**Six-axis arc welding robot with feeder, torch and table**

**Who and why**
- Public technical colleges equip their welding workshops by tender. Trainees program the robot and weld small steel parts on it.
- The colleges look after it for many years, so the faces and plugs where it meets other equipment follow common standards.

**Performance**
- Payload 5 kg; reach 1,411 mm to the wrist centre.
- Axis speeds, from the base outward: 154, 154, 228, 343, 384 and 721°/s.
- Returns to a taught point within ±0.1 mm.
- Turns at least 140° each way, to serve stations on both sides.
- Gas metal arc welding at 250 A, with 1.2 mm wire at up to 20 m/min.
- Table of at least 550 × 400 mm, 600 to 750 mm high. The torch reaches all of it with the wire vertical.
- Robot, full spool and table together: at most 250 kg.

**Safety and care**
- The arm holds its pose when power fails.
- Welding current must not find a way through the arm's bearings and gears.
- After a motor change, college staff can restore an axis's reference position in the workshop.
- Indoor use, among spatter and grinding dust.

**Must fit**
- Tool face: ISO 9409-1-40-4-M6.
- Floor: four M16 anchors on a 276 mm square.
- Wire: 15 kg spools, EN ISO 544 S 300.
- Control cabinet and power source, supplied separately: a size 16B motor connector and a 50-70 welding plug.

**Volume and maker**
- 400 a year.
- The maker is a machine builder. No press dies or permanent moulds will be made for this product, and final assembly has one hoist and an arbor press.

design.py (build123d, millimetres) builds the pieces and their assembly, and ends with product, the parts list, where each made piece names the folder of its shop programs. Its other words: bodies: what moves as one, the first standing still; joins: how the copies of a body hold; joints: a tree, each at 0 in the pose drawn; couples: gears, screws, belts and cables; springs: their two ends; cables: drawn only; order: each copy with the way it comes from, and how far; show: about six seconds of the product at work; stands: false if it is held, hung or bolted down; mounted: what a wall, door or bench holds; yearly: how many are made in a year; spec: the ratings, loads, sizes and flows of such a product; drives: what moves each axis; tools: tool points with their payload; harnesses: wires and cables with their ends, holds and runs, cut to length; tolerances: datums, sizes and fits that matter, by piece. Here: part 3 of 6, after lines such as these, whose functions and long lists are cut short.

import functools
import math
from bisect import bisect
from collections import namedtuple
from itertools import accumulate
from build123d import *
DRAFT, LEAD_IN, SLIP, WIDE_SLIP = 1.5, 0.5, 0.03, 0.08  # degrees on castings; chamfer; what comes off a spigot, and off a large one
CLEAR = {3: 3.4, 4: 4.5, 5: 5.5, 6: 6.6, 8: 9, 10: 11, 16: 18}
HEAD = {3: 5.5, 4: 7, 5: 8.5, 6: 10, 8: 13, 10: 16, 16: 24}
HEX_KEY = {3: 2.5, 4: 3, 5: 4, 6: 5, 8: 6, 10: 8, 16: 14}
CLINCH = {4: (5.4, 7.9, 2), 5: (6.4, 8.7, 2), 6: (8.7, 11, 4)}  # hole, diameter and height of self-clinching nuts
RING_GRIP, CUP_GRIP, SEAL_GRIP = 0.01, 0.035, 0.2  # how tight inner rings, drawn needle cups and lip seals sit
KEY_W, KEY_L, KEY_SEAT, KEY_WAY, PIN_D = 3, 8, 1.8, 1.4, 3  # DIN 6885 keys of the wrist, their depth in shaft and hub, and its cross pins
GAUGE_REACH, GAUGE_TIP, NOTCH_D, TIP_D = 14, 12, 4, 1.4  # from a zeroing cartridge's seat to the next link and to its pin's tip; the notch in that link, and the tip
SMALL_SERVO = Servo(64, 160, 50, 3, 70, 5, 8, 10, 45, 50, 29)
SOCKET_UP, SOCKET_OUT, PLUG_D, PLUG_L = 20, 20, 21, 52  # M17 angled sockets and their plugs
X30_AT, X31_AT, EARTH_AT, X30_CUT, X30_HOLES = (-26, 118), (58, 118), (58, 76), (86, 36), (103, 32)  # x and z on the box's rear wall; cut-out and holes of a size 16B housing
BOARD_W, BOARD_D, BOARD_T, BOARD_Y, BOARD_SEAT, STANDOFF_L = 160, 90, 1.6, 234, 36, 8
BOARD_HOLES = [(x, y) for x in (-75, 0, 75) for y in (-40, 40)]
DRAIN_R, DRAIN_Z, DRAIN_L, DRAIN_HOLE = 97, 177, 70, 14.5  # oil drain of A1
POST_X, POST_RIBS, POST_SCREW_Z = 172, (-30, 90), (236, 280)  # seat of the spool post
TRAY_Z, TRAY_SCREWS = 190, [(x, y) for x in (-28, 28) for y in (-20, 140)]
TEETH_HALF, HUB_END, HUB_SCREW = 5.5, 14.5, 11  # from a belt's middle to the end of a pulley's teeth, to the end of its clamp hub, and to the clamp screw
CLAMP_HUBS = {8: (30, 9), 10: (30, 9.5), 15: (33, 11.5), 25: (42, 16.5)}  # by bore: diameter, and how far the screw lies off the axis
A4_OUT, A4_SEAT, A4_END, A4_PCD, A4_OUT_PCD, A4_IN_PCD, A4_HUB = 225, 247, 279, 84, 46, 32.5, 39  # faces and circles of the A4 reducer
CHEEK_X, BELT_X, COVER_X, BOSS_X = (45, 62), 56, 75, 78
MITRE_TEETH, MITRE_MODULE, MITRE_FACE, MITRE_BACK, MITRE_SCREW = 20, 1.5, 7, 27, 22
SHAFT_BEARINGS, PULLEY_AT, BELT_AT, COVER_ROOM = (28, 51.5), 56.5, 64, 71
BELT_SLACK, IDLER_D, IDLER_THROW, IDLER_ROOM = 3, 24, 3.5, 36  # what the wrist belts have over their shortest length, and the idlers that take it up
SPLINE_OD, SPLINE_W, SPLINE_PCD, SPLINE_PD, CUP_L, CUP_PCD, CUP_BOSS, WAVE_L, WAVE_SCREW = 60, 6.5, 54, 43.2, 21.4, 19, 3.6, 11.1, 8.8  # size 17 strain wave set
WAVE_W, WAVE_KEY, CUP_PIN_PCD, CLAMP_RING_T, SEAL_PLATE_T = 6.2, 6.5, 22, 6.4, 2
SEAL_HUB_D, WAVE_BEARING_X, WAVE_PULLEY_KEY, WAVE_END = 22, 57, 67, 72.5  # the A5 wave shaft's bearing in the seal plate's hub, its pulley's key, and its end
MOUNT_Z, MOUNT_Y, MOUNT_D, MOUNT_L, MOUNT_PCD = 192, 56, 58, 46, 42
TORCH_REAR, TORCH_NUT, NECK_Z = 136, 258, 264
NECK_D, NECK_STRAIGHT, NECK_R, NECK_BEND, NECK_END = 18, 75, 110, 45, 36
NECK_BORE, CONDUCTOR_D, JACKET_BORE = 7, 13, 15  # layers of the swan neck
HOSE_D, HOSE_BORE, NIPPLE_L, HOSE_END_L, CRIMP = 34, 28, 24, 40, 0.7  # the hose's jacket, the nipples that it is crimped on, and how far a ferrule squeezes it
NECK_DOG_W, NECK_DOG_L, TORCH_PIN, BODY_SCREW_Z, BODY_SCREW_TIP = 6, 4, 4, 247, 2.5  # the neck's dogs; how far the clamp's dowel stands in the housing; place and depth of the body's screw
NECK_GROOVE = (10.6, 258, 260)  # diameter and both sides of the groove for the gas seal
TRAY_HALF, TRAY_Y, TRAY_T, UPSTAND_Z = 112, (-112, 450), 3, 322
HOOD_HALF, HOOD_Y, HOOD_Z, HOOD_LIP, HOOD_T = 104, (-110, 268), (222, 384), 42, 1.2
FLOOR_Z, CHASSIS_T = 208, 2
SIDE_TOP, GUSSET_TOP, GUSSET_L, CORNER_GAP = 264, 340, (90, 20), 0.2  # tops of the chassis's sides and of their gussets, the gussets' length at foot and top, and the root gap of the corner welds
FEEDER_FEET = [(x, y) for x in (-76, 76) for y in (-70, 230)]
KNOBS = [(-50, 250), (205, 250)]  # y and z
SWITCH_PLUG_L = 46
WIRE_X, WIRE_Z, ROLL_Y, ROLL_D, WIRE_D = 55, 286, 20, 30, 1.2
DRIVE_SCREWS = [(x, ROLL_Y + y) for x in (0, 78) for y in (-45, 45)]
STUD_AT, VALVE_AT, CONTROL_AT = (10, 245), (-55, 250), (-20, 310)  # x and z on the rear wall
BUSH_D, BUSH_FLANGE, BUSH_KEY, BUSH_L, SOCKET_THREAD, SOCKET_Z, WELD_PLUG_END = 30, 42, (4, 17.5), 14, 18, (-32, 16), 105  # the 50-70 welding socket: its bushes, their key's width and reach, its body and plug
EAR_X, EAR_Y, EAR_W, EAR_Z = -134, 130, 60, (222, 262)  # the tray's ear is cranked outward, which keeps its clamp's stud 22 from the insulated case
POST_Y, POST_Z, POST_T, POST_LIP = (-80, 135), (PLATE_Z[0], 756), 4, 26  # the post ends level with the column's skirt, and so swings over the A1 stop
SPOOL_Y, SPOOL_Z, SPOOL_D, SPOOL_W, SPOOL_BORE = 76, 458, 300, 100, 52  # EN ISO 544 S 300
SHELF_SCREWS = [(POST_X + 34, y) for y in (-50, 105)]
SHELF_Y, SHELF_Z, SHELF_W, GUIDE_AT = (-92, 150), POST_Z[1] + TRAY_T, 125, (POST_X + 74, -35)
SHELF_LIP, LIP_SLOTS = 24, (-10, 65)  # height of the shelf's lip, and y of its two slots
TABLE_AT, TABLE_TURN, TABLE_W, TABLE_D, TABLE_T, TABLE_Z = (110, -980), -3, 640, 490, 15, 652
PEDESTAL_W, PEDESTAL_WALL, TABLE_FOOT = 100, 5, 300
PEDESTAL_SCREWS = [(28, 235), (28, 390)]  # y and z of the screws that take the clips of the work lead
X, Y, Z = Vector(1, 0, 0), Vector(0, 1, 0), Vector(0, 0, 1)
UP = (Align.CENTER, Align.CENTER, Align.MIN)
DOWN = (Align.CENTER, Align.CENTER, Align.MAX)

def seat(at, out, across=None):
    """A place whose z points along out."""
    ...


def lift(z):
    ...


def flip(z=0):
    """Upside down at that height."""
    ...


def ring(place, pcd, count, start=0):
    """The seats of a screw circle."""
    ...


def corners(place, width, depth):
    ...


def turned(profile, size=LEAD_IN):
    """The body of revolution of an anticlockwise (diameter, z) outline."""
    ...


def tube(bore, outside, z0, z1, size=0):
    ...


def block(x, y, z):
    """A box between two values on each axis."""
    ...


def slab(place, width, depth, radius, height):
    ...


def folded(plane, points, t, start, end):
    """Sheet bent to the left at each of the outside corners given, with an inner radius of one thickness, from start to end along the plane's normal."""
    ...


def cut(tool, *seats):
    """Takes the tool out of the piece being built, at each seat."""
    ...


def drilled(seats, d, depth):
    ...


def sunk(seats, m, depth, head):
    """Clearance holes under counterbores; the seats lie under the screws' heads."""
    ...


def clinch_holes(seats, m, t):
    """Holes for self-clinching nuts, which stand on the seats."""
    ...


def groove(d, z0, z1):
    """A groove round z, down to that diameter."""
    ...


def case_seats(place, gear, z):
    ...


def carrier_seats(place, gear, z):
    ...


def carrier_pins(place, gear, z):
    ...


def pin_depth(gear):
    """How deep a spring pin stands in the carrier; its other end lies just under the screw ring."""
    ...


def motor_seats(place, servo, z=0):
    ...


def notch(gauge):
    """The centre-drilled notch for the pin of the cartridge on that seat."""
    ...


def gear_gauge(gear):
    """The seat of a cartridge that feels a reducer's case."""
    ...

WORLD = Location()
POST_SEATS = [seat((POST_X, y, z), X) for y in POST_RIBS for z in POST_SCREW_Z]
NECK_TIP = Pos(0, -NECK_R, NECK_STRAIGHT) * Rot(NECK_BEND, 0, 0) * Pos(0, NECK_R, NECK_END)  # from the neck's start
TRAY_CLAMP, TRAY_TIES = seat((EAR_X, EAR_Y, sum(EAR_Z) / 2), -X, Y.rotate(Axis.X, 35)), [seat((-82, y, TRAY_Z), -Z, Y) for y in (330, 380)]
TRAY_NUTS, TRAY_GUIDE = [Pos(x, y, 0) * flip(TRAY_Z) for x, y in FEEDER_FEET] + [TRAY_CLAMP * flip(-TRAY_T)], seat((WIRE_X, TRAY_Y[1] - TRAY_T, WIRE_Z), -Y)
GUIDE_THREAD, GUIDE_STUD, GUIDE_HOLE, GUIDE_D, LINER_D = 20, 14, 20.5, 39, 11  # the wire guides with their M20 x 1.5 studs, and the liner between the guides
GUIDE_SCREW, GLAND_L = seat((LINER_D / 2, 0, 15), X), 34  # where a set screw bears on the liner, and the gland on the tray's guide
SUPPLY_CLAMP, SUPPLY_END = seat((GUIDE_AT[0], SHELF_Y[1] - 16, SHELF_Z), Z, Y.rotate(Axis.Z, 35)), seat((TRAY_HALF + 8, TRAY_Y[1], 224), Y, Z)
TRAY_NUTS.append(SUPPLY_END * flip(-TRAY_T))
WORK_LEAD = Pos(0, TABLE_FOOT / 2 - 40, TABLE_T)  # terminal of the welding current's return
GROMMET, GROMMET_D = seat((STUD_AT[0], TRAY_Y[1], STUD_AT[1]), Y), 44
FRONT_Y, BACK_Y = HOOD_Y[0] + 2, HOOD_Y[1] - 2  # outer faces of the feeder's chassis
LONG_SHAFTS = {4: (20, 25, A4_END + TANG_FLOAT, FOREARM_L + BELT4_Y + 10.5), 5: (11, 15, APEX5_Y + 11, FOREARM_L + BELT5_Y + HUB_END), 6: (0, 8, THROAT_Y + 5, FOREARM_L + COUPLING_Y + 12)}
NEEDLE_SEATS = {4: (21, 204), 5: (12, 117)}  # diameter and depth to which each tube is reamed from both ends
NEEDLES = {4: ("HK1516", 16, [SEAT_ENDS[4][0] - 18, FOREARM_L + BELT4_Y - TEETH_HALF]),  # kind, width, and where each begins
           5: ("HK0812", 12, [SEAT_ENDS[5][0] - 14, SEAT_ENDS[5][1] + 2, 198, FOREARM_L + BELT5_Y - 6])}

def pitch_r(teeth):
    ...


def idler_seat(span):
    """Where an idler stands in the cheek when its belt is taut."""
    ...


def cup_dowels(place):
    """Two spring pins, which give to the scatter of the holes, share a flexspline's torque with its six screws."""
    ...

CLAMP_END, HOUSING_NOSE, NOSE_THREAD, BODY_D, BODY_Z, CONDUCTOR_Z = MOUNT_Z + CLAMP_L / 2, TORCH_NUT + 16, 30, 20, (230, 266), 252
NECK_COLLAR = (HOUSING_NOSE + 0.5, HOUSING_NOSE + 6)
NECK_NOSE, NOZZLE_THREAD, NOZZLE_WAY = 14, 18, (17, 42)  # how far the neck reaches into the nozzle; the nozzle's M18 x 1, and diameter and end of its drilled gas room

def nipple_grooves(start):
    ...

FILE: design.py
# ======== Wire feeder

def make_feeder_tray():
    (y0, y1), t = TRAY_Y, TRAY_T
    with BuildPart() as tray:
        add(folded(Plane.XZ, [(-TRAY_HALF, TRAY_Z + 24), (-TRAY_HALF, TRAY_Z), (TRAY_HALF, TRAY_Z), (TRAY_HALF, TRAY_Z + 24)], t, 3 * t - y1, -y0))
        add(folded(Plane.YZ, [(y0, TRAY_Z), (y1, TRAY_Z), (y1, UPSTAND_Z)], t, 3 * t - TRAY_HALF, TRAY_HALF - 3 * t))
        gusset = [(y1 - 3 * t, TRAY_Z + 20), (y1 - 3 * t, UPSTAND_Z), (y1 - 25, UPSTAND_Z), (330, TRAY_Z + 20)]
        for x in (TRAY_HALF - t, -TRAY_HALF):
            with BuildSketch(Plane.YZ.offset(x)):
                Polygon(*gusset, align=None)
            extrude(amount=t)
        (low, top), half_way = EAR_Z, (EAR_X - TRAY_HALF) / 2
        for bend in ([(t - TRAY_HALF, TRAY_Z + 20), (t - TRAY_HALF, low), (half_way, low)], [(EAR_X, top), (EAR_X, low - t), (half_way, low - t)]):  # the ear
            add(folded(Plane.XZ, bend, t, -EAR_Y - EAR_W / 2, EAR_W / 2 - EAR_Y))
        add(slab(SUPPLY_END * Pos(0, -16, -t), 40, 60, 8, t))  # carries the supply sleeve's clamp
        cut(slab(Pos(0, 345, TRAY_Z), 150, 140, 20, t))
        drilled([Pos(x, y, TRAY_Z + t) for x, y in TRAY_SCREWS], CLEAR[8], t)
        clinch_holes(TRAY_NUTS, 6, t)
        cut(slab(lift(-t), 12, 5, 2, t), *[Pos(-10, 0, 0) * at for at in TRAY_TIES])  # slots for cable ties
        drilled([TRAY_GUIDE], GUIDE_HOLE, t)
        drilled([GROMMET], GROMMET_D, t)  # for current, gas and control lines
    return tray.part


SIDE_X = HOOD_HALF - HOOD_T
EURO, INLET = seat((WIRE_X, FRONT_Y, WIRE_Z), -Y), seat((WIRE_X, BACK_Y, WIRE_Z), Y)
STUD, VALVE, CONTROL = (seat((x, BACK_Y, z), Y) for x, z in (STUD_AT, VALVE_AT, CONTROL_AT))
SWITCH_SOCKET, SPARE_PORT, EURO_PCD = seat((-55, FRONT_Y, WIRE_Z + 4), -Y), seat((-84, FRONT_Y, WIRE_Z + 10), -Y), 74
EURO_NUTS = [at * flip(-CHASSIS_T) for at in ring(EURO, EURO_PCD, 3, 30)]
HOOD_NUTS = [seat((side * (SIDE_X - CHASSIS_T), y, z), X * -side) for y, z in KNOBS for side in (1, -1)]

def make_feeder_chassis():
    """Its four corners are TIG welded from inside before it is coated, so that the sides brace both end walls against the hoses and the feed force."""
    t, low, top = CHASSIS_T, FLOOR_Z + 8, HOOD_Z[1] - 3
    front, back = FRONT_Y + t + CORNER_GAP, BACK_Y - t - CORNER_GAP
    with BuildPart() as chassis:
        add(folded(Plane.YZ, [(FRONT_Y, top), (FRONT_Y, FLOOR_Z), (BACK_Y, FLOOR_Z), (BACK_Y, top)], t, 3 * t - SIDE_X, SIDE_X - 3 * t))
        add(folded(Plane.XZ, [(-SIDE_X, SIDE_TOP), (-SIDE_X, FLOOR_Z), (SIDE_X, FLOOR_Z), (SIDE_X, SIDE_TOP)], t, 3 * t - BACK_Y, -FRONT_Y - 3 * t))
        add([block((0.5 - SIDE_X, SIDE_X - 0.5), (y, y + t), (low, top)) for y in (FRONT_Y, BACK_Y - t)])
        for x in (SIDE_X - t, -SIDE_X):  # the sides reach both end walls, and rise past the torch socket
            with BuildSketch(Plane.YZ.offset(x)):
                Polygon((front, low), (back, low), (back, SIDE_TOP), (FRONT_Y + GUSSET_L[0], SIDE_TOP), (FRONT_Y + GUSSET_L[1], GUSSET_TOP), (front, GUSSET_TOP), align=None)
            extrude(amount=t)
        drilled([Pos(x, y, FLOOR_Z + t) for x, y in FEEDER_FEET], CLEAR[6], t)
        drilled([Pos(x, y, FLOOR_Z + t) for x, y in DRIVE_SCREWS], CLEAR[5], t)
        clinch_holes(HOOD_NUTS, 5, t)
        drilled([EURO], 32, t)
        clinch_holes(EURO_NUTS, 4, t)
        drilled([INLET], GUIDE_HOLE, t)
        drilled([STUD], BUSH_D + 0.5, t)
        cut(block((-BUSH_KEY[0] / 2 - 0.15, BUSH_KEY[0] / 2 + 0.15), (0, BUSH_KEY[1] + 0.5), (-t, 0)), STUD)  # keeps the welding socket from turning
        drilled([VALVE, CONTROL, SWITCH_SOCKET, SPARE_PORT], 16.3, t)
    return chassis.part


def make_feeder_hood():
    (y0, y1), (z0, z1), t = HOOD_Y, HOOD_Z, HOOD_T
    with BuildPart() as hood:
        add(folded(Plane.XZ, [(HOOD_HALF, z0), (HOOD_HALF, z1), (-HOOD_HALF, z1), (-HOOD_HALF, z0)], t, -y1, -y0 - 3))
        add(folded(Plane.YZ, [(y1, z1), (y0, z1), (y0, z1 - HOOD_LIP)], t, 3 - HOOD_HALF, HOOD_HALF - 3))
        drilled([seat((side * HOOD_HALF, y, z), X * side) for y, z in KNOBS for side in (1, -1)], 6.5, t)
    return hood.part


LINER_SEATS, WIRE_WAY = [(LINER_D + 0.5, z) for z in (-1, 6)], 4  # a liner bears in the cone at either end, and the wire passes between them
WIRE_GUIDE_PROFILE = [(LINER_D + 0.5, -GUIDE_STUD), (GUIDE_THREAD, -GUIDE_STUD), (GUIDE_THREAD, -3), (17.7, -3), (17.7, 0), (GUIDE_D, 0), (GUIDE_D, 22), (34, 26), (LINER_D + 0.5, 26),
                      LINER_SEATS[1], (WIRE_WAY, 3.75), (WIRE_WAY, 1.25), LINER_SEATS[0]]


def make_wire_guide():
    wall = (GUIDE_D - LINER_D) / 2
    with BuildPart() as guide:
        add(turned(WIRE_GUIDE_PROFILE))
        drilled([GUIDE_SCREW * lift(wall)], 5, wall + 1)
    return guide.part


# ======== Spool carrier

SPOOL, POST_CLIP, SPINDLE_PCD = seat((POST_X + POST_T, SPOOL_Y, SPOOL_Z), X), seat((POST_X, 25, 325), -X), 76
POST_NUTS = [at * flip(-POST_T) for at in (POST_CLIP, *[Pos(x, y, POST_Z[1]) for x, y in SHELF_SCREWS])]
SHELF_NUTS = [SUPPLY_CLAMP * flip(-TRAY_T)]


def make_spool_post():
    (y0, y1), (z0, z1), t = POST_Y, POST_Z, POST_T
    x = POST_X + t
    with BuildPart() as post:
        add(folded(Plane.XY, [(x - POST_LIP, y0), (x, y0), (x, y1), (x - POST_LIP, y1)], t, z0, z1 - 30))
        add(folded(Plane.XZ, [(POST_X + 52, z1), (POST_X, z1), (POST_X, z0)], t, 3 * t - y1, -y0 - 3 * t))
        drilled([at * lift(t) for at in POST_SEATS], CLEAR[8], t)
        drilled(ring(SPOOL, SPINDLE_PCD, 4, 45), CLEAR[6], t)
        clinch_holes(POST_NUTS, 6, t)
    return post.part


def make_spool_shelf():
    (y0, y1), z = SHELF_Y, POST_Z[1]
    with BuildPart() as shelf:
        add(folded(Plane.XZ, [(POST_X - 8, z + SHELF_LIP), (POST_X - 8, z), (POST_X + SHELF_W, z)], TRAY_T, -y1, -y0))
        fillet(shelf.edges().filter_by(Axis.Z).group_by(Axis.X)[-1], 15)
        drilled([Pos(x, y, z + TRAY_T) for x, y in SHELF_SCREWS], CLEAR[6], TRAY_T)
        drilled([Pos(*GUIDE_AT, z + TRAY_T)], GUIDE_HOLE, TRAY_T)
        clinch_holes(SHELF_NUTS, 6, TRAY_T)
        cut(slab(WORLD, 20, 6, 2.9, TRAY_T), *[seat((POST_X - 8, y, z + SHELF_LIP - 8), X) for y in LIP_SLOTS])
    return shelf.part


# ======== Welding table

FIXTURE_W, FIXTURE_D, FIXTURE_T, COUPON_T, SEAM_AT = 160, 140, 12, 3, 26
FIXTURE_SCREWS, TOGGLE_SCREWS = (-45, 45), (-13, 13)
PEDESTAL_SEATS = [seat((PEDESTAL_W / 2, y, z), X) for y, z in PEDESTAL_SCREWS]
TOGGLES = [Rot(0, 0, turn) * Pos(x, 98, TABLE_Z) for turn in (0, 180) for x in (-52, 52)]


def make_table_top():
    with BuildPart() as top:
        add(slab(lift(TABLE_Z - TABLE_T), TABLE_W, TABLE_D, 6, TABLE_T))
        drilled([at * Pos(x, 0, 0) for at in TOGGLES for x in TOGGLE_SCREWS] + [Pos(x, 0, TABLE_Z) for x in FIXTURE_SCREWS], 6, TABLE_T)
    return top.part


def make_table_pedestal():
    with BuildPart() as post:
        with BuildSketch(Plane.XY.offset(TABLE_T)):
            RectangleRounded(PEDESTAL_W, PEDESTAL_W, 2 * PEDESTAL_WALL)
            RectangleRounded(PEDESTAL_W - 2 * PEDESTAL_WALL, PEDESTAL_W - 2 * PEDESTAL_WALL, PEDESTAL_WALL, mode=Mode.SUBTRACT)
        extrude(amount=TABLE_Z - 2 * TABLE_T)
        drilled(PEDESTAL_SEATS, 6, PEDESTAL_WALL)
    return post.part


def make_table_foot():
    with BuildPart() as foot:
        add(slab(WORLD, TABLE_FOOT, TABLE_FOOT, 20, TABLE_T))
        drilled([lift(TABLE_T), *corners(lift(TABLE_T), TABLE_FOOT - 56, TABLE_FOOT - 56)], CLEAR[16], TABLE_T)
        drilled([WORK_LEAD], 10, TABLE_T)
    return foot.part


def make_fixture_plate():
    with BuildPart() as plate:
        add(slab(WORLD, FIXTURE_W, FIXTURE_D, 4, FIXTURE_T))
        sunk([Pos(x, 0, 5) for x in FIXTURE_SCREWS], 6, 5, 8)
    return plate.part


# ======== Bought: cycloidal reducers. The spur wheels are smooth and always drawn 1 to 3, and the discs stand centred and don't orbit

GEAR_PINS = 40


def gear_levels(gear):
    """Bore of the case, width of a main bearing, both ends of the pin ring, radius of the cranks' circle, and their diameter."""
    return gear.body * 7 / 8, round(gear.length / 6), round(gear.length * 0.36), round(gear.length * 0.68), round(gear.carrier * 4 / 15), round(gear.carrier / 9)


def gear_case(gear):
    bore, wide, z0, z1, orbit, crank = gear_levels(gear)
    with BuildPart() as case:
        add(turned([(bore, 3), (gear.body, 3), (gear.body, gear.neck), (gear.flange, gear.neck), (gear.flange, gear.seat), (gear.body - WIDE_SLIP, gear.seat), (gear.body - WIDE_SLIP, gear.length),
                    (3.5 * orbit, gear.length), (3.5 * orbit, gear.length - 1.7), (bore, gear.length - 1.7), (bore, z1), (bore - 8, z1), (bore - 8, z0), (bore, z0)]))
        with BuildSketch(Plane.XY.offset(z0 + 1)):
            with PolarLocations(bore / 2 - 4, GEAR_PINS, 4.5):
                Circle(2.5)
        extrude(amount=z1 - z0 - 2)
        drilled(case_seats(WORLD, gear, gear.neck), CLEAR[gear.screw], gear.seat - gear.neck)
        cut(tube(gear.body - 3.2, gear.body + 1, gear.seat + 2.6, gear.seat + 5.4))  # O-ring groove
        notch(gear_gauge(gear))
    return case.part


def gear_carrier(gear):
    bore, wide, z0, z1, orbit, crank = gear_levels(gear)
    with BuildPart() as carrier:
        add([tube(orbit / 2 + 6, gear.carrier - SLIP, 0, z0, LEAD_IN), tube(orbit / 2 + 6, gear.carrier - SLIP, z1, gear.length - 2, LEAD_IN)])
        add([at * tube(0, 2 * crank, z0, z1) for at in ring(WORLD, 2.3 * orbit, 3, 60)])
        cut(tube(0, gear.carrier - 5, gear.length - 10, gear.length))
        cut(tube(0, crank + 2 * SLIP, z0 - 4.1, gear.length), *ring(WORLD, 2 * orbit, 3))
        drilled(carrier_seats(WORLD, gear, 0), gear.carrier_screw, 2 * gear.carrier_screw + 1)
        drilled(carrier_pins(WORLD, gear, 0), gear.pin, pin_depth(gear) + 1)
        cut(tube(gear.carrier - 12, gear.carrier - 6.4, 0, 1.6))  # O-ring groove, outside the screws
    return carrier.part


def gear_disc(gear):
    bore, wide, z0, z1, orbit, crank = gear_levels(gear)
    lobes = GEAR_PINS - 1
    with BuildPart() as disc:
        with BuildSketch():
            Circle(bore / 2 - 6.8)
            with PolarLocations(bore / 2 - 6, lobes, 4):
                Circle(bore / 45, mode=Mode.SUBTRACT)
            Circle(11, mode=Mode.SUBTRACT)
            with PolarLocations(1.15 * orbit, 3, 60):
                Circle(crank + 1.3, mode=Mode.SUBTRACT)
            with PolarLocations(orbit, 3):
                Circle(0.8 * crank, mode=Mode.SUBTRACT)
        extrude(amount=(z1 - z0) / 2 - 0.5)
    return disc.part


def gear_crank(gear):
    """A crank shaft with its planet wheel."""
    bore, wide, z0, z1, orbit, crank = gear_levels(gear)
    wheel = 1.5 * orbit - 0.6
    return turned([(0, z0 - 4), (crank, z0 - 4), (crank, z0 + 0.1), (1.6 * crank - 2 * SLIP, z0 + 0.1), (1.6 * crank - 2 * SLIP, z1 - 0.1), (crank, z1 - 0.1),
                   (crank, gear.length - 9), (wheel, gear.length - 9), (wheel, gear.length - 3), (0, gear.length - 3)], 0)


def gear_bearing(gear):
    bore, wide, *_ = gear_levels(gear)
    return tube(gear.carrier + SLIP, bore, 0, wide, LEAD_IN)


def gear_pinion(gear, servo):
    bore, wide, z0, z1, orbit, crank = gear_levels(gear)
    end = servo.shaft_l - gear.wall
    with BuildPart() as pinion:
        add(turned([(servo.shaft, end - 32), (34, end - 32), (34, end + 3), (orbit / 2 + 4, end + 3), (orbit / 2 + 4, gear.length - 14), (orbit / 2, gear.length - 11), (orbit / 2, gear.length - 5),
                    (5.5, gear.length - 5), (5.5, end), (servo.shaft, end)]))
        cut(block((0, servo.shaft / 2 + 2.8), (-3, 3), (end - 33, end - 1)))
    return pinion.part


def lip_seal(d, outside, wide):
    return turned([(d + 3, 0), (outside, 0), (outside, wide), (outside - 2.4, wide), (outside - 2.4, wide / 4), (d + 4, wide / 4), (d + 3, 0.6 * wide), (d + 1, 0.6 * wide), (d, wide / 2)], 0)


def pressed_seal(d, bore, wide):
    return lip_seal(d, bore + SEAL_GRIP, wide)


def make_shaft_seal(d=10, bore=17):
    return turned([(d + 2, 0), (bore + SEAL_GRIP, 0), (bore + SEAL_GRIP, 3), (bore - 1.6, 3), (bore - 1.6, 1), (d + 2.8, 1), (d + 1.6, 2.6), (d + 0.6, 2.6), (d, 2.1)], 0)


def o_ring(d, cord):
    with BuildPart() as seal:
        Torus((d + cord) / 2, cord / 2)
    return seal.part


# ======== Bought: servomotors with brake and resolver

def servo_levels(servo):
    """Where the stator begins and ends, and where the rear bearing, the brake and the resolver stand."""
    return [-round(servo.length * f) for f in (0.17, 0.54, 0.66, 0.82, 0.95)]


def servo_sockets(servo):
    """The mouths of the power socket and of the resolver socket."""
    y = servo.side / 2 + SOCKET_UP
    if servo is SMALL_SERVO:
        return [seat((x, y, -44), -Z) * lift(SOCKET_OUT) for x in (-13, 13)]
    return [seat((0, y, z - servo.length), X) * lift(SOCKET_OUT) for z in (72, 36)]


def servo_case(servo):  # those of A1 to A3 come with a lip seal on the shaft, which is left off
    s, (z0, z1, rear, brake, resolver) = servo.side, servo_levels(servo)
    flute = s / 2 - servo.pcd / 2 * math.sqrt(0.5) + HEAD[servo.screw] / 2 + 1
    with BuildPart() as case:
        for top, low, side, corner in ((0, -servo.flange, s, s / 11), (-servo.flange, 22 - servo.length, s - 2, 0), (22 - servo.length, -servo.length, s - 4, 2 * flute - 6)):
            with BuildSketch(Plane.XY.offset(low)):
                Rectangle(side, side)
                if corner:
                    chamfer(vertices(), corner)
                else:  # flutes for the flange screws
                    with GridLocations(s, s, 2, 2):
                        RectangleRounded(2 * flute, 2 * flute, servo.screw * 0.8, mode=Mode.SUBTRACT)
            extrude(amount=top - low)
        add([tube(0, servo.pilot - SLIP, 0, servo.pilot_l, LEAD_IN), tube(0, s * 0.3, -servo.length - s / 9, 1 - servo.length, 1)])
        for z in (z0, rear):  # joints of the end shields
            cut(block((-s, s), (-s, s), (z, z + 1.5)) - block((2 - s / 2, s / 2 - 2), (2 - s / 2, s / 2 - 2), (z, z + 1.5)))
        for at in servo_sockets(servo):
            post = (at * lift(-SOCKET_OUT)).position
            add([seat(post, Y) * tube(0, 23, -SOCKET_UP - 2, 12, 3), at * turned([(14, -11), (0, -11), (0, -SOCKET_OUT), (20, -SOCKET_OUT), (20, -7), (17, -7), (17, 0), (14, 0)], 0)])
            cut(tube(0, 14, -11, 0), at)
        race = 2 * servo.shaft + 4
        cut(turned([(0, resolver), (servo.stator * 0.6, resolver), (servo.stator * 0.6, brake), (servo.stator, brake), (servo.stator, rear), (race, rear), (race, rear + 8), (servo.stator, rear + 8),
                    (servo.stator, -14), (race, -14), (race, -6), (servo.shaft + 5, -6), (servo.shaft + 5, servo.pilot_l), (0, servo.pilot_l)], 0))
        drilled(motor_seats(WORLD, servo, -servo.flange), CLEAR[servo.screw] + 0.3, servo.flange)
    return case.part


def servo_stator(servo):
    z0, z1, *_ = servo_levels(servo)
    d, bore = servo.stator, servo.rotor + 1.4
    return turned([(bore, z1), (bore + 4, z1), (bore + 4, z1 - 9), (d - 6, z1 - 9), (d - 6, z1), (d, z1), (d, z0), (d - 6, z0), (d - 6, z0 + 9), (bore + 4, z0 + 9), (bore + 4, z0), (bore, z0)], 2)


def servo_rotor(servo):
    z0, z1, rear, brake, resolver = servo_levels(servo)
    d, end = servo.shaft, servo.shaft_l
    with BuildPart() as rotor:
        add(turned([(0, resolver + 1), (d, resolver + 1), (d, rear - 5), (servo.stator * 0.8, rear - 5), (servo.stator * 0.8, rear - 2), (d, rear - 2), (d, rear + 8.1), (d + 4, rear + 8.1), (d + 4, z1), (servo.rotor, z1),
                    (servo.rotor, z0), (d + 4, z0), (d + 4, -14.1), (d, -14.1), (d, end), (0, end)]))
        if servo is not SMALL_SERVO:
            cut(slab(seat((d / 2 - 3.5, 0, end - 17), X), 6, 28, 2.9, 5))
            drilled([lift(end)], 5, 18)
    return rotor.part


def servo_bearing(servo):
    return tube(servo.shaft + 0.04, 2 * servo.shaft + 4, 0, 8, LEAD_IN)


def servo_brake(servo):
    z0, z1, rear, brake, resolver = servo_levels(servo)
    return tube(servo.shaft + 4, servo.stator, brake, rear - 5.3, LEAD_IN)


def servo_resolver(servo):
    resolver = servo_levels(servo)[-1]
    return tube(servo.shaft + 1, servo.stator * 0.6, resolver, resolver + 16, LEAD_IN)


def make_motor_plug():
    return turned([(0, -10), (13.8, -10), (13.8, 0), (17, 0), (17, -6), (PLUG_D, -6), (PLUG_D, 14), (18, 15), (18, 38), (20, 39), (20, 47), (14, PLUG_L), (0, PLUG_L)], 0)


def make_shaft_key():
    return slab(WORLD, 6, 28, 2.9, 6)


# ======== Bought: wrist gearing; teeth of the strain wave sets are left smooth

def make_a4_reducer_housing():
    with BuildPart() as case:
        add(turned([(62.1, A4_OUT + 4), (74, A4_OUT + 4), (74, A4_SEAT - 8), (95, A4_SEAT - 8), (95, A4_SEAT), (74 - SLIP, A4_SEAT), (74 - SLIP, A4_END - 6.5), (26.1, A4_END - 6.5), (26.1, A4_SEAT + 14), (49, A4_SEAT + 14),
                    (49, A4_SEAT + 6), (26.1, A4_SEAT + 6), (26.1, A4_SEAT - 2), (62.1, A4_SEAT - 2), (62.1, A4_OUT + 15), (68.1, A4_OUT + 12), (62.1, A4_OUT + 9)]))
        drilled(ring(flip(A4_SEAT - 8), A4_PCD, 12), 3.5, 8)
    return case.part


def make_a4_reducer_output():
    with BuildPart() as output:
        add(turned([(27, A4_OUT), (62 - SLIP, A4_OUT), (62 - SLIP, A4_OUT + 9), (68 - SLIP, A4_OUT + 12), (62 - SLIP, A4_OUT + 15), (62 - SLIP, A4_SEAT - 2.3), (27, A4_SEAT - 2.3)]))
        drilled(ring(flip(A4_OUT), A4_OUT_PCD, 8), 4, 9)
    return output.part


def make_a4_reducer_input():
    with BuildPart() as shaft:
        add(turned([(21, A4_OUT + 2), (26, A4_OUT + 2), (26, A4_SEAT + 6.1), (48, A4_SEAT + 6.1), (48, A4_SEAT + 13.9), (26, A4_SEAT + 13.9), (26, A4_END - 6.2), (A4_HUB - SLIP, A4_END - 6.2), (A4_HUB - SLIP, A4_END), (21, A4_END)]))
        drilled(ring(lift(A4_END), A4_IN_PCD, 6), 3, 5.5)
    return shaft.part


def make_circular_spline():
    with BuildPart() as spline:
        add(tube(SPLINE_PD + 0.1, SPLINE_OD - SLIP, 0, SPLINE_W, LEAD_IN))
        drilled(ring(lift(SPLINE_W), SPLINE_PCD, 12), 3.5, SPLINE_W)
    return spline.part


def make_flexspline():
    d, low = SPLINE_PD - 0.3, -CUP_L
    with BuildPart() as cup:
        add(turned([(11, low), (27.2, low), (27.2, low + 1), (d - 4, low + 1), (d - 0.5, low + 2.6), (d - 0.5, -0.5), (d, 0), (d, SPLINE_W), (d - 1.6, SPLINE_W), (d - 1.6, low + 3), (d - 4.6, low + 1.6), (27.2, low + 1.6),
                    (27.2, low + CUP_BOSS), (11, low + CUP_BOSS)], 0))
        drilled(ring(lift(low + CUP_BOSS), CUP_PCD, 6), CLEAR[5], CUP_BOSS)
        drilled(cup_dowels(lift(low + CUP_BOSS)), PIN_D, CUP_BOSS)
    return cup.part


def keyway(bore):
    cut(block((0, bore / 2 + KEY_WAY), (-KEY_W / 2, KEY_W / 2), (-30, 30)))


def clamp_screw(bore, z):
    return seat((CLAMP_HUBS[bore][1], 5, z), Y)


def clamp_slit(bore, z):
    """Frees a half ring of a hub about z, and slits it for an M3 screw."""
    d = CLAMP_HUBS[bore][0]
    cut([block((0, d), (-0.5, 0.5), (z - 5, z + 4)), block((0, d), (-d, d), (z + 3.7, z + 4.5))])
    sunk([clamp_screw(bore, z)], 3, 5, d)
    drilled([clamp_screw(bore, z)], 3, d)


def make_wave_generator():
    with BuildPart() as plug:
        add(turned([(8, 0), (41, 0), (41, WAVE_W), (38, WAVE_W), (38, 4), (33, 4), (33, WAVE_W), (18.8, WAVE_W), (18.8, WAVE_L), (8, WAVE_L)], 0.3))
        drilled([seat((9.4, 0, WAVE_SCREW), X)], 3, 9)
        keyway(8)
    return plug.part


def mitre_gear(bore):
    """The apex of the pitch cone is the origin, the hub lies along +z, and a tooth stands on +x."""
    m, r = MITRE_MODULE, MITRE_TEETH * MITRE_MODULE / 2
    cone = r * math.sqrt(2)
    base, small = cone * math.cos(math.radians(20)), 1 - MITRE_FACE / cone
    involute = lambda at: math.tan(math.acos(base / max(at, base))) - math.acos(base / max(at, base))
    flank = [(at, (math.pi * m / 2 - 0.08) / (2 * cone) + involute(cone) - involute(at)) for at in (cone + m * k for k in (-1.5, -0.8, -0.3, 0.3, 1))]
    flat = [(at * math.cos(a) - cone, at * math.sin(a)) for at, a in flank + [(at, -a) for at, a in flank[::-1]]]
    heel = [Vector(r + h * math.sqrt(0.5), w, r - h * math.sqrt(0.5)) for h, w in flat]
    root_d, root_z = 2 * r - 1.25 * m * math.sqrt(2), r + 1.25 * m * math.sqrt(0.5)
    tooth = Solid.make_loft([Wire.make_polygon([p * f for p in heel]) for f in (small + 0.01, 0.99)], ruled=True)
    with BuildPart() as gear:
        add(turned([(bore, root_z * small), (root_d * small, root_z * small), (root_d, root_z), (25, root_z + 1.2), (25, MITRE_BACK - 1), (bore + 2.6, MITRE_BACK - 1), (bore + 2.6, MITRE_BACK), (bore, MITRE_BACK)], 0))
        add([at * tooth for at in ring(WORLD, 0, MITRE_TEETH)])
        if bore == 10:
            drilled([seat((12.5, 0, MITRE_SCREW), X)], 4, 12)
            keyway(bore)
        else:
            drilled([seat((12.5, 0, MITRE_SCREW), X)], PIN_D, 25)
    return gear.part


def pulley_rim(teeth, flange):
    """HTD 3M, about the belt's middle, with one flange, on that side, so that the belt slides on from the other."""
    d = 2 * pitch_r(teeth) - 0.76
    with BuildPart() as wheel:
        with BuildSketch():
            Circle(d / 2)
            with PolarLocations(d / 2 - 0.3, teeth, 180 / teeth):
                Circle(0.95, mode=Mode.SUBTRACT)
        extrude(amount=TEETH_HALF, both=True)
        add(lift(flange * (TEETH_HALF + 0.5)) * tube(0, d + 4, -0.5, 0.5))
    return wheel.part


def keyed_pulley(hub, key_at=0):
    """Its boss bears on a bearing's inner ring; a set screw through the teeth bears on the key."""
    with BuildPart() as wheel:
        add(hub)
        cut(tube(0, 10, -10, 10))
        drilled([seat((pitch_r(30), 0, key_at), X)], 4, pitch_r(30))
        keyway(10)
    return wheel.part


def make_cross_shaft_pulley():
    return keyed_pulley([pulley_rim(30, -1), tube(0, 12.6, PULLEY_AT - BELT_AT, 0)])


def make_wave_shaft_pulley():
    """It is recessed over the seal plate's hub, so that the belt pulls close to the bearing."""
    face = WAVE_BEARING_X + 5 - BELT_AT
    return keyed_pulley([pulley_rim(30, -1) - tube(0, SEAL_HUB_D + 1, -10, face + 0.5), tube(0, 12.6, face, 0), tube(0, 18, 0, WAVE_END - BELT_AT)], WAVE_PULLEY_KEY - BELT_AT)


def clamp_pulley(bore, flange=-1, reach=HUB_END):
    """Its slit hub lies toward -z, and its boss reaches so far."""
    with BuildPart() as wheel:
        add([pulley_rim(40, flange), tube(0, CLAMP_HUBS[bore][0], -HUB_END, -TEETH_HALF), tube(0, bore + 3, -reach, 0)])
        cut(tube(0, bore, -reach, 10))
        clamp_slit(bore, -HUB_SCREW)
    return wheel.part


def belt(teeth, span):
    """HTD 3M, 9 wide, round two like pulleys; the teeth in mesh are left off."""
    r = pitch_r(teeth)
    with BuildPart() as loop:
        with BuildSketch():
            with Locations((span / 2, 0)):
                SlotCenterToCenter(span, 2 * r + 1.6)
                SlotCenterToCenter(span, 2 * r - 0.76, mode=Mode.SUBTRACT)
                with GridLocations(3, 2 * r - 1.6, int(span / 3) - 5, 2):
                    Rectangle(1.7, 1.3)
        extrude(amount=4.5, both=True)
    return loop.part


def wrist_belt(span):
    """The same, with an idler on the back of one strand."""
    back, face, idler = pitch_r(30) + 0.8, pitch_r(30) - 0.38, (idler_seat(span) * lift(-BELT_X)).position
    out = idler.normalized().rotate(Axis.Z, -math.degrees(math.acos((back + IDLER_D / 2) / idler.length)))
    along, other = out.rotate(Axis.Z, 90), lambda p: Vector(span - p.X, p.Y)
    lean = math.degrees(math.asin(along.Y))
    with BuildPart() as loop:
        with BuildSketch():
            for r, mode in ((back, Mode.ADD), (face, Mode.SUBTRACT)):
                bend = IDLER_D / 2 + back - r
                a, b = out * r, idler - out * bend
                with BuildLine():
                    ThreePointArc((0, r), (-r, 0), a)
                    Line(a, b)
                    ThreePointArc(b, idler + Y * bend, other(b))
                    Line(other(b), other(a))
                    ThreePointArc(other(a), (span + r, 0), (span, r))
                    Line((span, r), (0, r))
                make_face(mode=mode)
            teeth = [out * (face - 0.4) + along * s for s in range(9, int(span / 2) - 9, 3)]
            for spots, turn in (([(x, face - 0.4) for x in range(9, span - 8, 3)], 0), (teeth, lean), ([other(p) for p in teeth], -lean)):
                with Locations(*spots):
                    Rectangle(1.7, 1.3, rotation=turn)
        extrude(amount=4.5, both=True)
    return loop.part


def make_idler_roller():  # its flange keeps the belt against those of the pulleys
    return turned([(18, 0), (IDLER_D, 0), (IDLER_D, 10), (IDLER_D + 3, 10), (IDLER_D + 3, 11), (18, 11)], 0.3)


def coupling_hub(bore):
    with BuildPart() as hub:
        add(tube(bore, CLAMP_HUBS[bore][0], 0, 12, LEAD_IN))
        add([at * block((-3, 3), (-3, 3), (12, 21)) for at in ring(WORLD, 21, 2, 90)])
        clamp_slit(bore, 4)
    return hub.part


def needle_bearing(axis):  # cup, needles and seals are drawn as one
    return tube(LONG_SHAFTS[axis + 1][1] + SLIP, NEEDLE_SEATS[axis][0] + CUP_GRIP, 0, NEEDLES[axis][1], 0.4)


def make_coupling_spider():
    with BuildPart() as spider:
        add(tube(10.5, 29, 0, 10))
        cut(block((-3, 5), (-3, 3), (0, 10)), *ring(WORLD, 21, 4))
    return spider.part


def outer_ring(d, outside, wide):
    """With the balls and shields. It is drawn with the widest play that its H7 seat gives."""
    return tube(d + 0.32 * (outside - d) + 0.1, outside - SLIP, 0, wide, 0.3)


def inner_ring(d, outside, wide):
    """The grip of its k5 seat is drawn in the bore."""
    return tube(d - min(RING_GRIP, d / 1000), d + 0.32 * (outside - d), 0, wide)


def make_roller_outer_ring():
    return turned([(42.2, 0), (55 - SLIP, 0), (55 - SLIP, 10), (42.2, 10), (42.2, 7.7), (47.6, 5), (42.2, 2.3)])


def make_roller_inner_ring():
    return turned([(30 - RING_GRIP, 0), (42.1, 0), (42.1, 2.3), (47.5, 5), (42.1, 7.7), (42.1, 10), (30 - RING_GRIP, 10)])


# ======== Bought: fasteners and fittings

def cap_screw(m, length):
    with BuildPart() as screw:
        add(turned([(0, -length), (m, -length), (m, 0), (HEAD[m], 0), (HEAD[m], m), (0, m)], m / 10))
        with BuildSketch(Plane.XY.offset(m)):
            RegularPolygon(HEX_KEY[m] / 2, 6, major_radius=False)
        extrude(amount=-0.55 * m, mode=Mode.SUBTRACT)
    return screw.part


def set_screw(m, length):
    with BuildPart() as screw:
        Cylinder(m / 2, length, align=DOWN)
        chamfer(screw.edges().group_by(Axis.Z)[0], 0.12 * m)
        with BuildSketch():
            RegularPolygon(m / 4, 6, major_radius=False)
        extrude(amount=-0.4 * length, mode=Mode.SUBTRACT)
    return screw.part


def make_oil_plug():
    with BuildPart() as plug:
        add(tube(0, 10, -8, 0, LEAD_IN))
        with BuildSketch():
            RegularPolygon(2.5, 6, major_radius=False)
        extrude(amount=-4, mode=Mode.SUBTRACT)
    return plug.part


def make_eye_bolt():
    with BuildPart() as eye:
        add(turned([(0, -20.5), (12, -20.5), (12, 0), (30, 0), (30, 4), (22, 10), (0, 10)]))
        with Locations(seat((0, 0, 28), Y)):
            Torus(21, 6)
    return eye.part


def make_hood_knob():
    with BuildPart() as knob:
        add(turned([(0, -8), (5, -8), (5, 0), (26, 0), (26, 5), (0, 5)], 1))
        add(slab(lift(5), 8, 26, 3, 13))
    return knob.part


def buffer(d, length, m):
    return turned([(0, -1.5 * m), (m, -1.5 * m), (m, 0), (d, 0), (d, length - 3), (d - 5, length), (0, length)])


GAUGE_STUD, GAUGE_SPRING, CLIP_D, CLIP_Z = 8, (2, 11.5), 3.2, (-8.6, -7.8)  # length of the cartridge's M10 x 1, both seats of its spring, and the pin's DIN 6799 groove
GAUGE_PROFILE = [(4, -GAUGE_STUD), (10, -GAUGE_STUD), (10, -2), (8.6, -2), (8.6, 0), (17, 0), (17, 8), (14, 8), (14, 14), (8, 14), (8, GAUGE_SPRING[0]), (5, GAUGE_SPRING[0]), (4, GAUGE_SPRING[0] - 0.3)]
GAUGE_PIN_PROFILE = [(0, -GAUGE_TIP), (TIP_D, -GAUGE_TIP), (3.95, 2 - GAUGE_TIP), (3.95, CLIP_Z[0]), (CLIP_D, CLIP_Z[0]), (CLIP_D, CLIP_Z[1]), (3.95, CLIP_Z[1]),
                     (3.95, GAUGE_SPRING[1]), (7, GAUGE_SPRING[1]), (7, 13.5), (0, 13.5)]


def make_gauge_cartridge():
    """The zeroing probe sits on its nose."""
    with BuildPart() as gauge:
        add(turned(GAUGE_PROFILE))
        cut([block((7.5 * side, 10 * side), (-9, 9), (0, 9)) for side in (1, -1)])  # 15 across flats
    return gauge.part


def make_gauge_pin():
    """Its spring holds it clear of the next link until the probe pushes it into the notch."""
    return turned(GAUGE_PIN_PROFILE)


def make_gauge_spring():
    wire, (low, high) = 0.5, GAUGE_SPRING
    with BuildPart() as spring:
        with BuildLine():
            coil = Helix((high - low - wire) / 5, high - low - wire, 3, (0, 0, low + wire / 2))
        with BuildSketch(Plane(coil @ 0, z_dir=coil % 0)):
            Circle(wire / 2)
        sweep(is_frenet=True)
    return spring.part


def make_gauge_clip():
    with BuildPart() as clip:
        add(tube(CLIP_D, 7, 0, 0.6))
        cut(block((0, 4), (-1.3, 1.3), (0, 1)))
    return clip.part


def make_drain_pipe():
    with BuildPart() as pipe:
        with BuildSketch():
            RegularPolygon(6, 6, major_radius=False)
        extrude(amount=DRAIN_L)
        Cylinder(5, 8, align=DOWN)
        cut([tube(0, 6, -8, DRAIN_L), tube(0, 10, DRAIN_L - 11, DRAIN_L)])
    return pipe.part


def pipe_clamp(bore, up):
    """A hinged clamp on an M6 stud; the bundle runs along its x."""
    with BuildPart() as clamp:
        add([turned([(0, -8), (6, -8), (6, 0), (14, 0), (14, up - bore / 2 - 2), (0, up - bore / 2 - 2)]), seat((0, 0, up), X) * tube(0, bore + 9, -9, 9, 1)])
        cut(turned([(0, -10), (bore + 4, -10), (bore, -6), (bore, 6), (bore + 4, 10), (0, 10)], 0), seat((0, 0, up), X))
    return clamp.part


def standoff(m, flats_across, length, stud):
    with BuildPart() as post:
        with BuildSketch():
            RegularPolygon(flats_across / 2, 6, major_radius=False)
        extrude(amount=length)
        Cylinder(m / 2, stud, align=DOWN)
        drilled([lift(length)], m, 0.75 * length)
    return post.part


def make_motor_cable_socket():
    with BuildPart() as socket:
        add([slab(WORLD, 113, 43, 5, 4), slab(WORLD, 93, 42, 5, 28), slab(lift(-20), X30_CUT[0] - 4, X30_CUT[1] - 3, 6, 20)])
        cut(slab(lift(14), 87, 36, 3, 14))
        drilled(corners(lift(4), *X30_HOLES), CLEAR[4], 4)
    return socket.part


def make_panel_socket():  # a round socket on an M16 x 1.5 thread; its contacts and the depth of its mouth are left off
    return turned([(0, -16), (16, -16), (16, 0), (22, 0), (22, 4), (15, 4), (15, 14), (10, 14), (10, 12.5), (0, 12.5)])


def hex_nut(m, flats_across, height):
    with BuildPart() as nut:
        with BuildSketch():
            RegularPolygon(flats_across / 2, 6, major_radius=False)
            Circle(m / 2, mode=Mode.SUBTRACT)
        extrude(amount=height)
    return nut.part


def clinch_nut(m):
    hole, d, height = CLINCH[m]
    return turned([(m, -0.9), (hole, -0.9), (hole, 0), (d, 0), (d, height), (m, height)], 0)


def grommet(bore):
    d, t = GROMMET_D, TRAY_T
    return turned([(bore, -t - 2.5), (d, -t - 2.5), (d + 3, -t), (d, -t), (d, 0), (d + 8, 0), (d + 8, 2.5), (bore, 2.5)])


def make_blanking_plug():
    with BuildPart() as plug:
        add(turned([(0, -8), (16, -8), (16, 0), (20, 0), (20, 3), (0, 3)]))
        cut(block((-7, 7), (-0.8, 0.8), (1.5, 3)))
    return plug.part

def make_resolver_board():
    with BuildPart() as board:
        Box(BOARD_W, BOARD_D, BOARD_T, align=UP)
        drilled([Pos(x, y, BOARD_T) for x, y in BOARD_HOLES], 3.2, BOARD_T)
    return board.part


# ======== Bought: welding equipment

def make_collision_mount():  # it yields in a crash and opens its switch; drawn as one piece
    with BuildPart() as mount:
        add(turned([(0, 0), (MOUNT_D, 0), (MOUNT_D, MOUNT_L - 14), (MOUNT_D - 8, MOUNT_L - 13), (MOUNT_D - 8, MOUNT_L - 11), (MOUNT_D - 3, MOUNT_L - 10), (MOUNT_D - 3, MOUNT_L), (0, MOUNT_L)], 1.5))
        drilled(ring(flip(), MOUNT_PCD, 4, 45) + ring(lift(MOUNT_L), MOUNT_PCD, 4, 45), 5, 10)
        add(seat((0, -MOUNT_D / 2, 9), -Y) * tube(0, 10, -3, 12, 1))
    return mount.part


def neck_layer(bore, d, start):
    """One of the three tubes of the swan neck, which are bent together."""
    with BuildPart() as layer:
        with BuildLine(Plane.YZ):
            straight = Line((0, start - NECK_Z), (0, NECK_STRAIGHT))
            bend = JernArc(straight @ 1, straight % 1, NECK_R, NECK_BEND)
            Line(bend @ 1, bend @ 1 + (bend % 1) * (NECK_END + NECK_NOSE))
        with BuildSketch(Plane.XY.offset(start - NECK_Z)):
            Circle(d / 2)
            Circle(bore / 2, mode=Mode.SUBTRACT)
        sweep()
    return layer.part


def make_torch_neck():
    with BuildPart() as jacket:
        add([neck_layer(JACKET_BORE, NECK_D, NECK_COLLAR[0]), lift(-NECK_Z) * tube(JACKET_BORE, 27, *NECK_COLLAR)])
        half = (NECK_DOG_W - SLIP) / 2
        add(lift(NECK_COLLAR[0] - NECK_Z) * (tube(BODY_D + 0.5, 27, -NECK_DOG_L, 0) & block((-half, half), (-14, 14), (-NECK_DOG_L, 0))))
    return jacket.part


def make_neck_conductor():
    with BuildPart() as conductor:
        add(neck_layer(NECK_BORE, CONDUCTOR_D - SLIP, CONDUCTOR_Z))
        drilled([NECK_TIP * lift(NECK_NOSE)], 10, 14)
        groove(NECK_GROOVE[0], *(z - NECK_Z for z in NECK_GROOVE[1:]))
    return conductor.part


def make_contact_tip():
    return turned([(1.4, -8), (6, -8), (6, 0), (8, 0), (8, 16), (5, 22), (1.4, 22)], 0.3)


def make_torch_socket():
    with BuildPart() as socket:  # Euro central connector in its insulating flange
        add(turned([(3, -62), (14, -62), (14, -30), (31.6, -30), (31.6, 0), (86, 0), (86, 4), (40, 4), (40, 18), (3, 18)]))
        drilled(ring(lift(4), EURO_PCD, 3, 30), CLEAR[4], 4)
    return socket.part


TORCH_PLUG_L, GUARD_Z, PLUG_NIPPLE = 176, 60, 80  # end and start of the kink guard, and the foot of the nipple inside it


def make_torch_plug():
    with BuildPart() as plug:
        add(turned([(40, 4), (62, 4), (62, 30), (56, 32), (58, GUARD_Z), (44, GUARD_Z), (44, PLUG_NIPPLE), (HOSE_BORE, PLUG_NIPPLE), (HOSE_BORE, PLUG_NIPPLE + NIPPLE_L), (16, PLUG_NIPPLE + NIPPLE_L), (16, 18), (40, 18)], 1))
        for sizes in nipple_grooves(PLUG_NIPPLE):
            groove(*sizes)
    return plug.part


def make_kink_guard():
    room, bore = PLUG_NIPPLE + NIPPLE_L + 2, HOSE_D + 0.5
    return turned([(44 - SEAL_GRIP, GUARD_Z), (58, GUARD_Z), (52, 110), (44, 150), (40, TORCH_PLUG_L), (bore, TORCH_PLUG_L), (bore, room + 6), (44 - SEAL_GRIP, room)], 1)


def make_hose_end():  # the jacket where it is gripped; between its two ends it is drawn with the cables
    return tube(HOSE_BORE, HOSE_D, 0, HOSE_END_L)


def make_switch_plug():
    return turned([(15, 5), (18, 5), (18, 17), (15, 18), (15, SWITCH_PLUG_L - 8), (8, SWITCH_PLUG_L), (0, SWITCH_PLUG_L), (0, 14), (15, 14)])


FEED_ROLL, PRESSURE_ROLL = (seat((WIRE_X, ROLL_Y, WIRE_Z + side * ROLL_D / 2), X) for side in (-1, 1))


def make_wire_drive():  # its rolls and guides are insulated from its foot
    z = FLOOR_Z + CHASSIS_T
    with BuildPart() as drive:
        add([block((-8, 86), (ROLL_Y - 55, ROLL_Y + 55), (z, z + 5)), block((WIRE_X - 20, WIRE_X - 6.2), (ROLL_Y - 55, ROLL_Y + 55), (z, WIRE_Z + 46))])
        add(FEED_ROLL * turned([(0, -140), (62, -140), (62, -55), (70, -55), (70, -19), (0, -19)], 3))  # gear motor
        add([block((WIRE_X - 7, WIRE_X + 8), (ROLL_Y + 20 * side, ROLL_Y + 55 * side), (WIRE_Z - 8, WIRE_Z + 8)) for side in (1, -1)])  # wire guides
        add([block((WIRE_X - 7, WIRE_X + 8), (ROLL_Y - 45, ROLL_Y + 50), (WIRE_Z + 33, WIRE_Z + 44)), Pos(WIRE_X, ROLL_Y + 40, WIRE_Z) * turned([(0, 7), (6, 7), (6, 44), (20, 44), (20, 76), (0, 76)])])  # the sprung lever of the pressure roll and its knob, drawn fast
        cut(seat((WIRE_X, ROLL_Y, WIRE_Z), Y) * tube(0, 3, -60, 60))
        cut(turned([(0, -17), (15, -17), (15, -13), (10.06, -13), (10.06, 0), (0, 0)], 0), FEED_ROLL, PRESSURE_ROLL)
        drilled([Pos(x, y, z + 5) for x, y in DRIVE_SCREWS], CLEAR[5], 5)
    return drive.part


def make_feed_roll():
    return turned([(0, -16.9), (14, -16.9), (14, -13.1), (10, -13.1), (10, -6), (ROLL_D, -6), (ROLL_D, -0.7), (ROLL_D - 1.4, 0), (ROLL_D, 0.7), (ROLL_D, 6), (0, 6)])


def make_gas_valve():
    with BuildPart() as valve:
        add([turned([(0, -44), (8, -44), (8, -34), (24, -34), (24, -CHASSIS_T), (16, -CHASSIS_T), (16, 8), (9, 8), (9, 22), (0, 22)]), block((-13, 13), (-40, -8), (-32, -8))])
        cut(tube(0, 4, -44, 22))
    return valve.part


def make_current_socket():
    rear, front = SOCKET_Z
    with BuildPart() as socket:
        add([turned([(0, rear), (SOCKET_THREAD, rear), (SOCKET_THREAD, 4), (23, 4), (23, front), (13, front), (13, -10), (0, -10)]), block((-2, 2), (10, 14), (4, front))])
        cut([tube(0, 18, 6, 10), block((0, 9), (-2.2, 2.2), (6, front))])  # groove and way in for the plug's lug
    return socket.part


def make_socket_front_bush():
    """It lines the hole in the wall, and is keyed both to the wall and to the socket."""
    wide, reach = BUSH_KEY
    with BuildPart() as bush:
        add([turned([(SOCKET_THREAD, -8), (BUSH_D, -8), (BUSH_D, 0), (BUSH_FLANGE, 0), (BUSH_FLANGE - 2, SOCKET_Z[1] + 3), (23, SOCKET_Z[1] + 3), (23, 4), (SOCKET_THREAD, 4)]),
             block((-wide / 2, wide / 2), (BUSH_D / 2 - 1, reach), (0.2 - CHASSIS_T, 0))])
        cut(block((-2, 2), (10, 14), (4, SOCKET_Z[1] + 3)))
    return bush.part


def make_socket_rear_bush():
    return turned([(SOCKET_THREAD + 0.2, -BUSH_L), (BUSH_FLANGE, -BUSH_L), (BUSH_FLANGE, -CHASSIS_T), (BUSH_D + 0.2, -CHASSIS_T), (BUSH_D + 0.2, -9), (SOCKET_THREAD + 0.2, -9)])


def make_current_plug():  # its 13 mm pin locks by a twist
    face = SOCKET_Z[1]
    with BuildPart() as plug:
        add([turned([(0, -8), (12.9, -8), (12.9, face), (22, face), (22, face + 4), (36, face + 4), (36, WELD_PLUG_END - 35), (22, WELD_PLUG_END), (0, WELD_PLUG_END)]), block((-2, 2), (-8.5, 0), (6.2, 10))])
    return plug.part


def make_liner_gland():
    """The nut of the tray's wire guide; its collet grips the long liner."""
    with BuildPart() as gland:
        add([hex_nut(GUIDE_THREAD, 27, GUIDE_STUD), turned([(LINER_D, GUIDE_STUD), (25, GUIDE_STUD), (25, GLAND_L - 5), (17, GLAND_L), (LINER_D, GLAND_L)], 0)])
    return gland.part


HUB_FACE, HUB_D, HUB_THREAD = 11, 50, (105, 127)  # the barrel takes bores from 50.5 and widths of 100 to 103, as EN ISO 544 S 300 has them


def make_spool_spindle():
    with BuildPart() as spindle:
        add(turned([(0, 0), (92, 0), (92, 7), (20, 7), (20, 92), (36, 92), (36, 108), (0, 108)]))
        drilled(ring(lift(7), SPINDLE_PCD, 4, 45), 6, 7)
    return spindle.part


def make_spool_brake_washer():
    return tube(20, 44, 7, 9)


def make_spool_hub():
    end = HUB_THREAD[1]
    with BuildPart() as hub:
        add(turned([(20.2, 8.7), (110, 8.7), (110, HUB_FACE), (HUB_D, HUB_FACE), (HUB_D, end), (40, end), (40, 92), (20.2, 92)]))
        add(Pos(44.5, 0, HUB_FACE) * tube(0, 9, -1, 14, LEAD_IN))  # driving pin
    return hub.part


def make_spool_nut():
    end = HUB_FACE + SPOOL_W
    with BuildPart() as nut:
        add(tube(HUB_D, 78, end, end + 12, 1))
        cut(tube(0, 12, 0, 200), *ring(WORLD, 84, 8))
    return nut.part


def make_wire_spool():
    w = SPOOL_W
    with BuildPart() as spool:
        add(turned([(SPOOL_BORE, 0), (SPOOL_D, 0), (SPOOL_D, 5), (200, 5), (200, w - 5), (SPOOL_D, w - 5), (SPOOL_D, w), (160, w), (156, 20), (70, 20), (70, w), (SPOOL_BORE, w)], 1))
        add([at * block((33, 82), (-1.5, 1.5), (10, w - 18)) for at in ring(WORLD, 0, 6, 30)])
        drilled([Pos(44.5, 0, 20)], 10, 20)
    return spool.part


def make_wire_coil():
    return tube(200, SPOOL_D - 18, 5, SPOOL_W - 5)


def make_toggle_clamp():  # locked past centre on the work, which lies toward -y; its links are drawn as one
    work = FIXTURE_T + COUPON_T
    with BuildPart() as clamp:
        with BuildSketch(Plane.YZ):
            Polygon((-16, 0), (16, 0), (13, 20), (20, 31), (20, 37.5), (14, 37), (0, 30), (-46, 30), (-46, 23), (-13, 23), align=None)
            with Locations((0, 12)):
                Circle(4, mode=Mode.SUBTRACT)
        extrude(amount=3, both=True)
        add([slab(WORLD, 38, 34, 4, 3), Pos(0, -42, work) * turned([(0, 0), (11, 0), (11, 5), (5, 6), (5, 15), (9, 15), (9, 18), (5, 18), (5, 25), (0, 25)])])
        add([seat((0, y, z), X) * tube(0, 5, -5, 5, 1) for y, z in ((-8, 20), (9, 17), (16, 32))])
        drilled([Pos(x, 0, 3) for x in TOGGLE_SCREWS], CLEAR[6], 3)
    return clamp.part


def make_toggle_lever():
    with BuildPart() as lever:
        with BuildSketch(Plane.YZ):
            Polygon((20, 31), (52, 35), (51, 41), (20, 37.5), align=None)
        extrude(amount=3, both=True)
    return lever.part


def make_toggle_grip():
    with BuildPart() as grip:
        add(seat((0, 42, 37), Vector(0, 1, 0.12)) * tube(0, 13, 0, 42, 3))
        cut(make_toggle_lever())
    return grip.part


def make_workpiece():
    """Two plates, tacked as a lap joint."""
    with BuildPart() as work:
        add([block((-65, 65), (-63, 63), (0, COUPON_T)), block((-65, 65), (-SEAM_AT, SEAM_AT), (COUPON_T, 2 * COUPON_T))])
    return work.part


# ======== Where each copy stands, what carries it, and the order in which it goes on

PLACES, BODIES, JOINS, JOINTS, COUPLES, SPRINGS = {}, {"base": []}, [], [], [], []


def point(place, *at):
    return [round(v, 3) for v in (place * Pos(*at or (0, 0, 0))).position]


def way(place, along=Z):
    return [round(v, 6) for v in (place * Pos(along)).position - place.position]


def put(piece, body, *places):
    """Enters copies of a piece, and gives their names."""
    known = PLACES.setdefault(piece, [])
    names = [f"{piece}-{len(known) + k + 1}" for k in range(len(places))]
    known += places
    BODIES.setdefault(body, []).extend(names)
    return names


def step(names, place, travel, first=None):
    """They come in against the z of that place, after a move against first."""
    if first:
        return {"put": names, "path": [[v * travel for v in way(place)], first]}
    return {"put": names, "from": way(place), "travel": travel}


def fit(piece, body, place, travel, come=WORLD, first=None):
    return step(put(piece, body, place), place * come, travel, first)


def group(name, steps, place, travel):
    return [{"group": name, "steps": steps}, step(["@" + name], place, travel)]
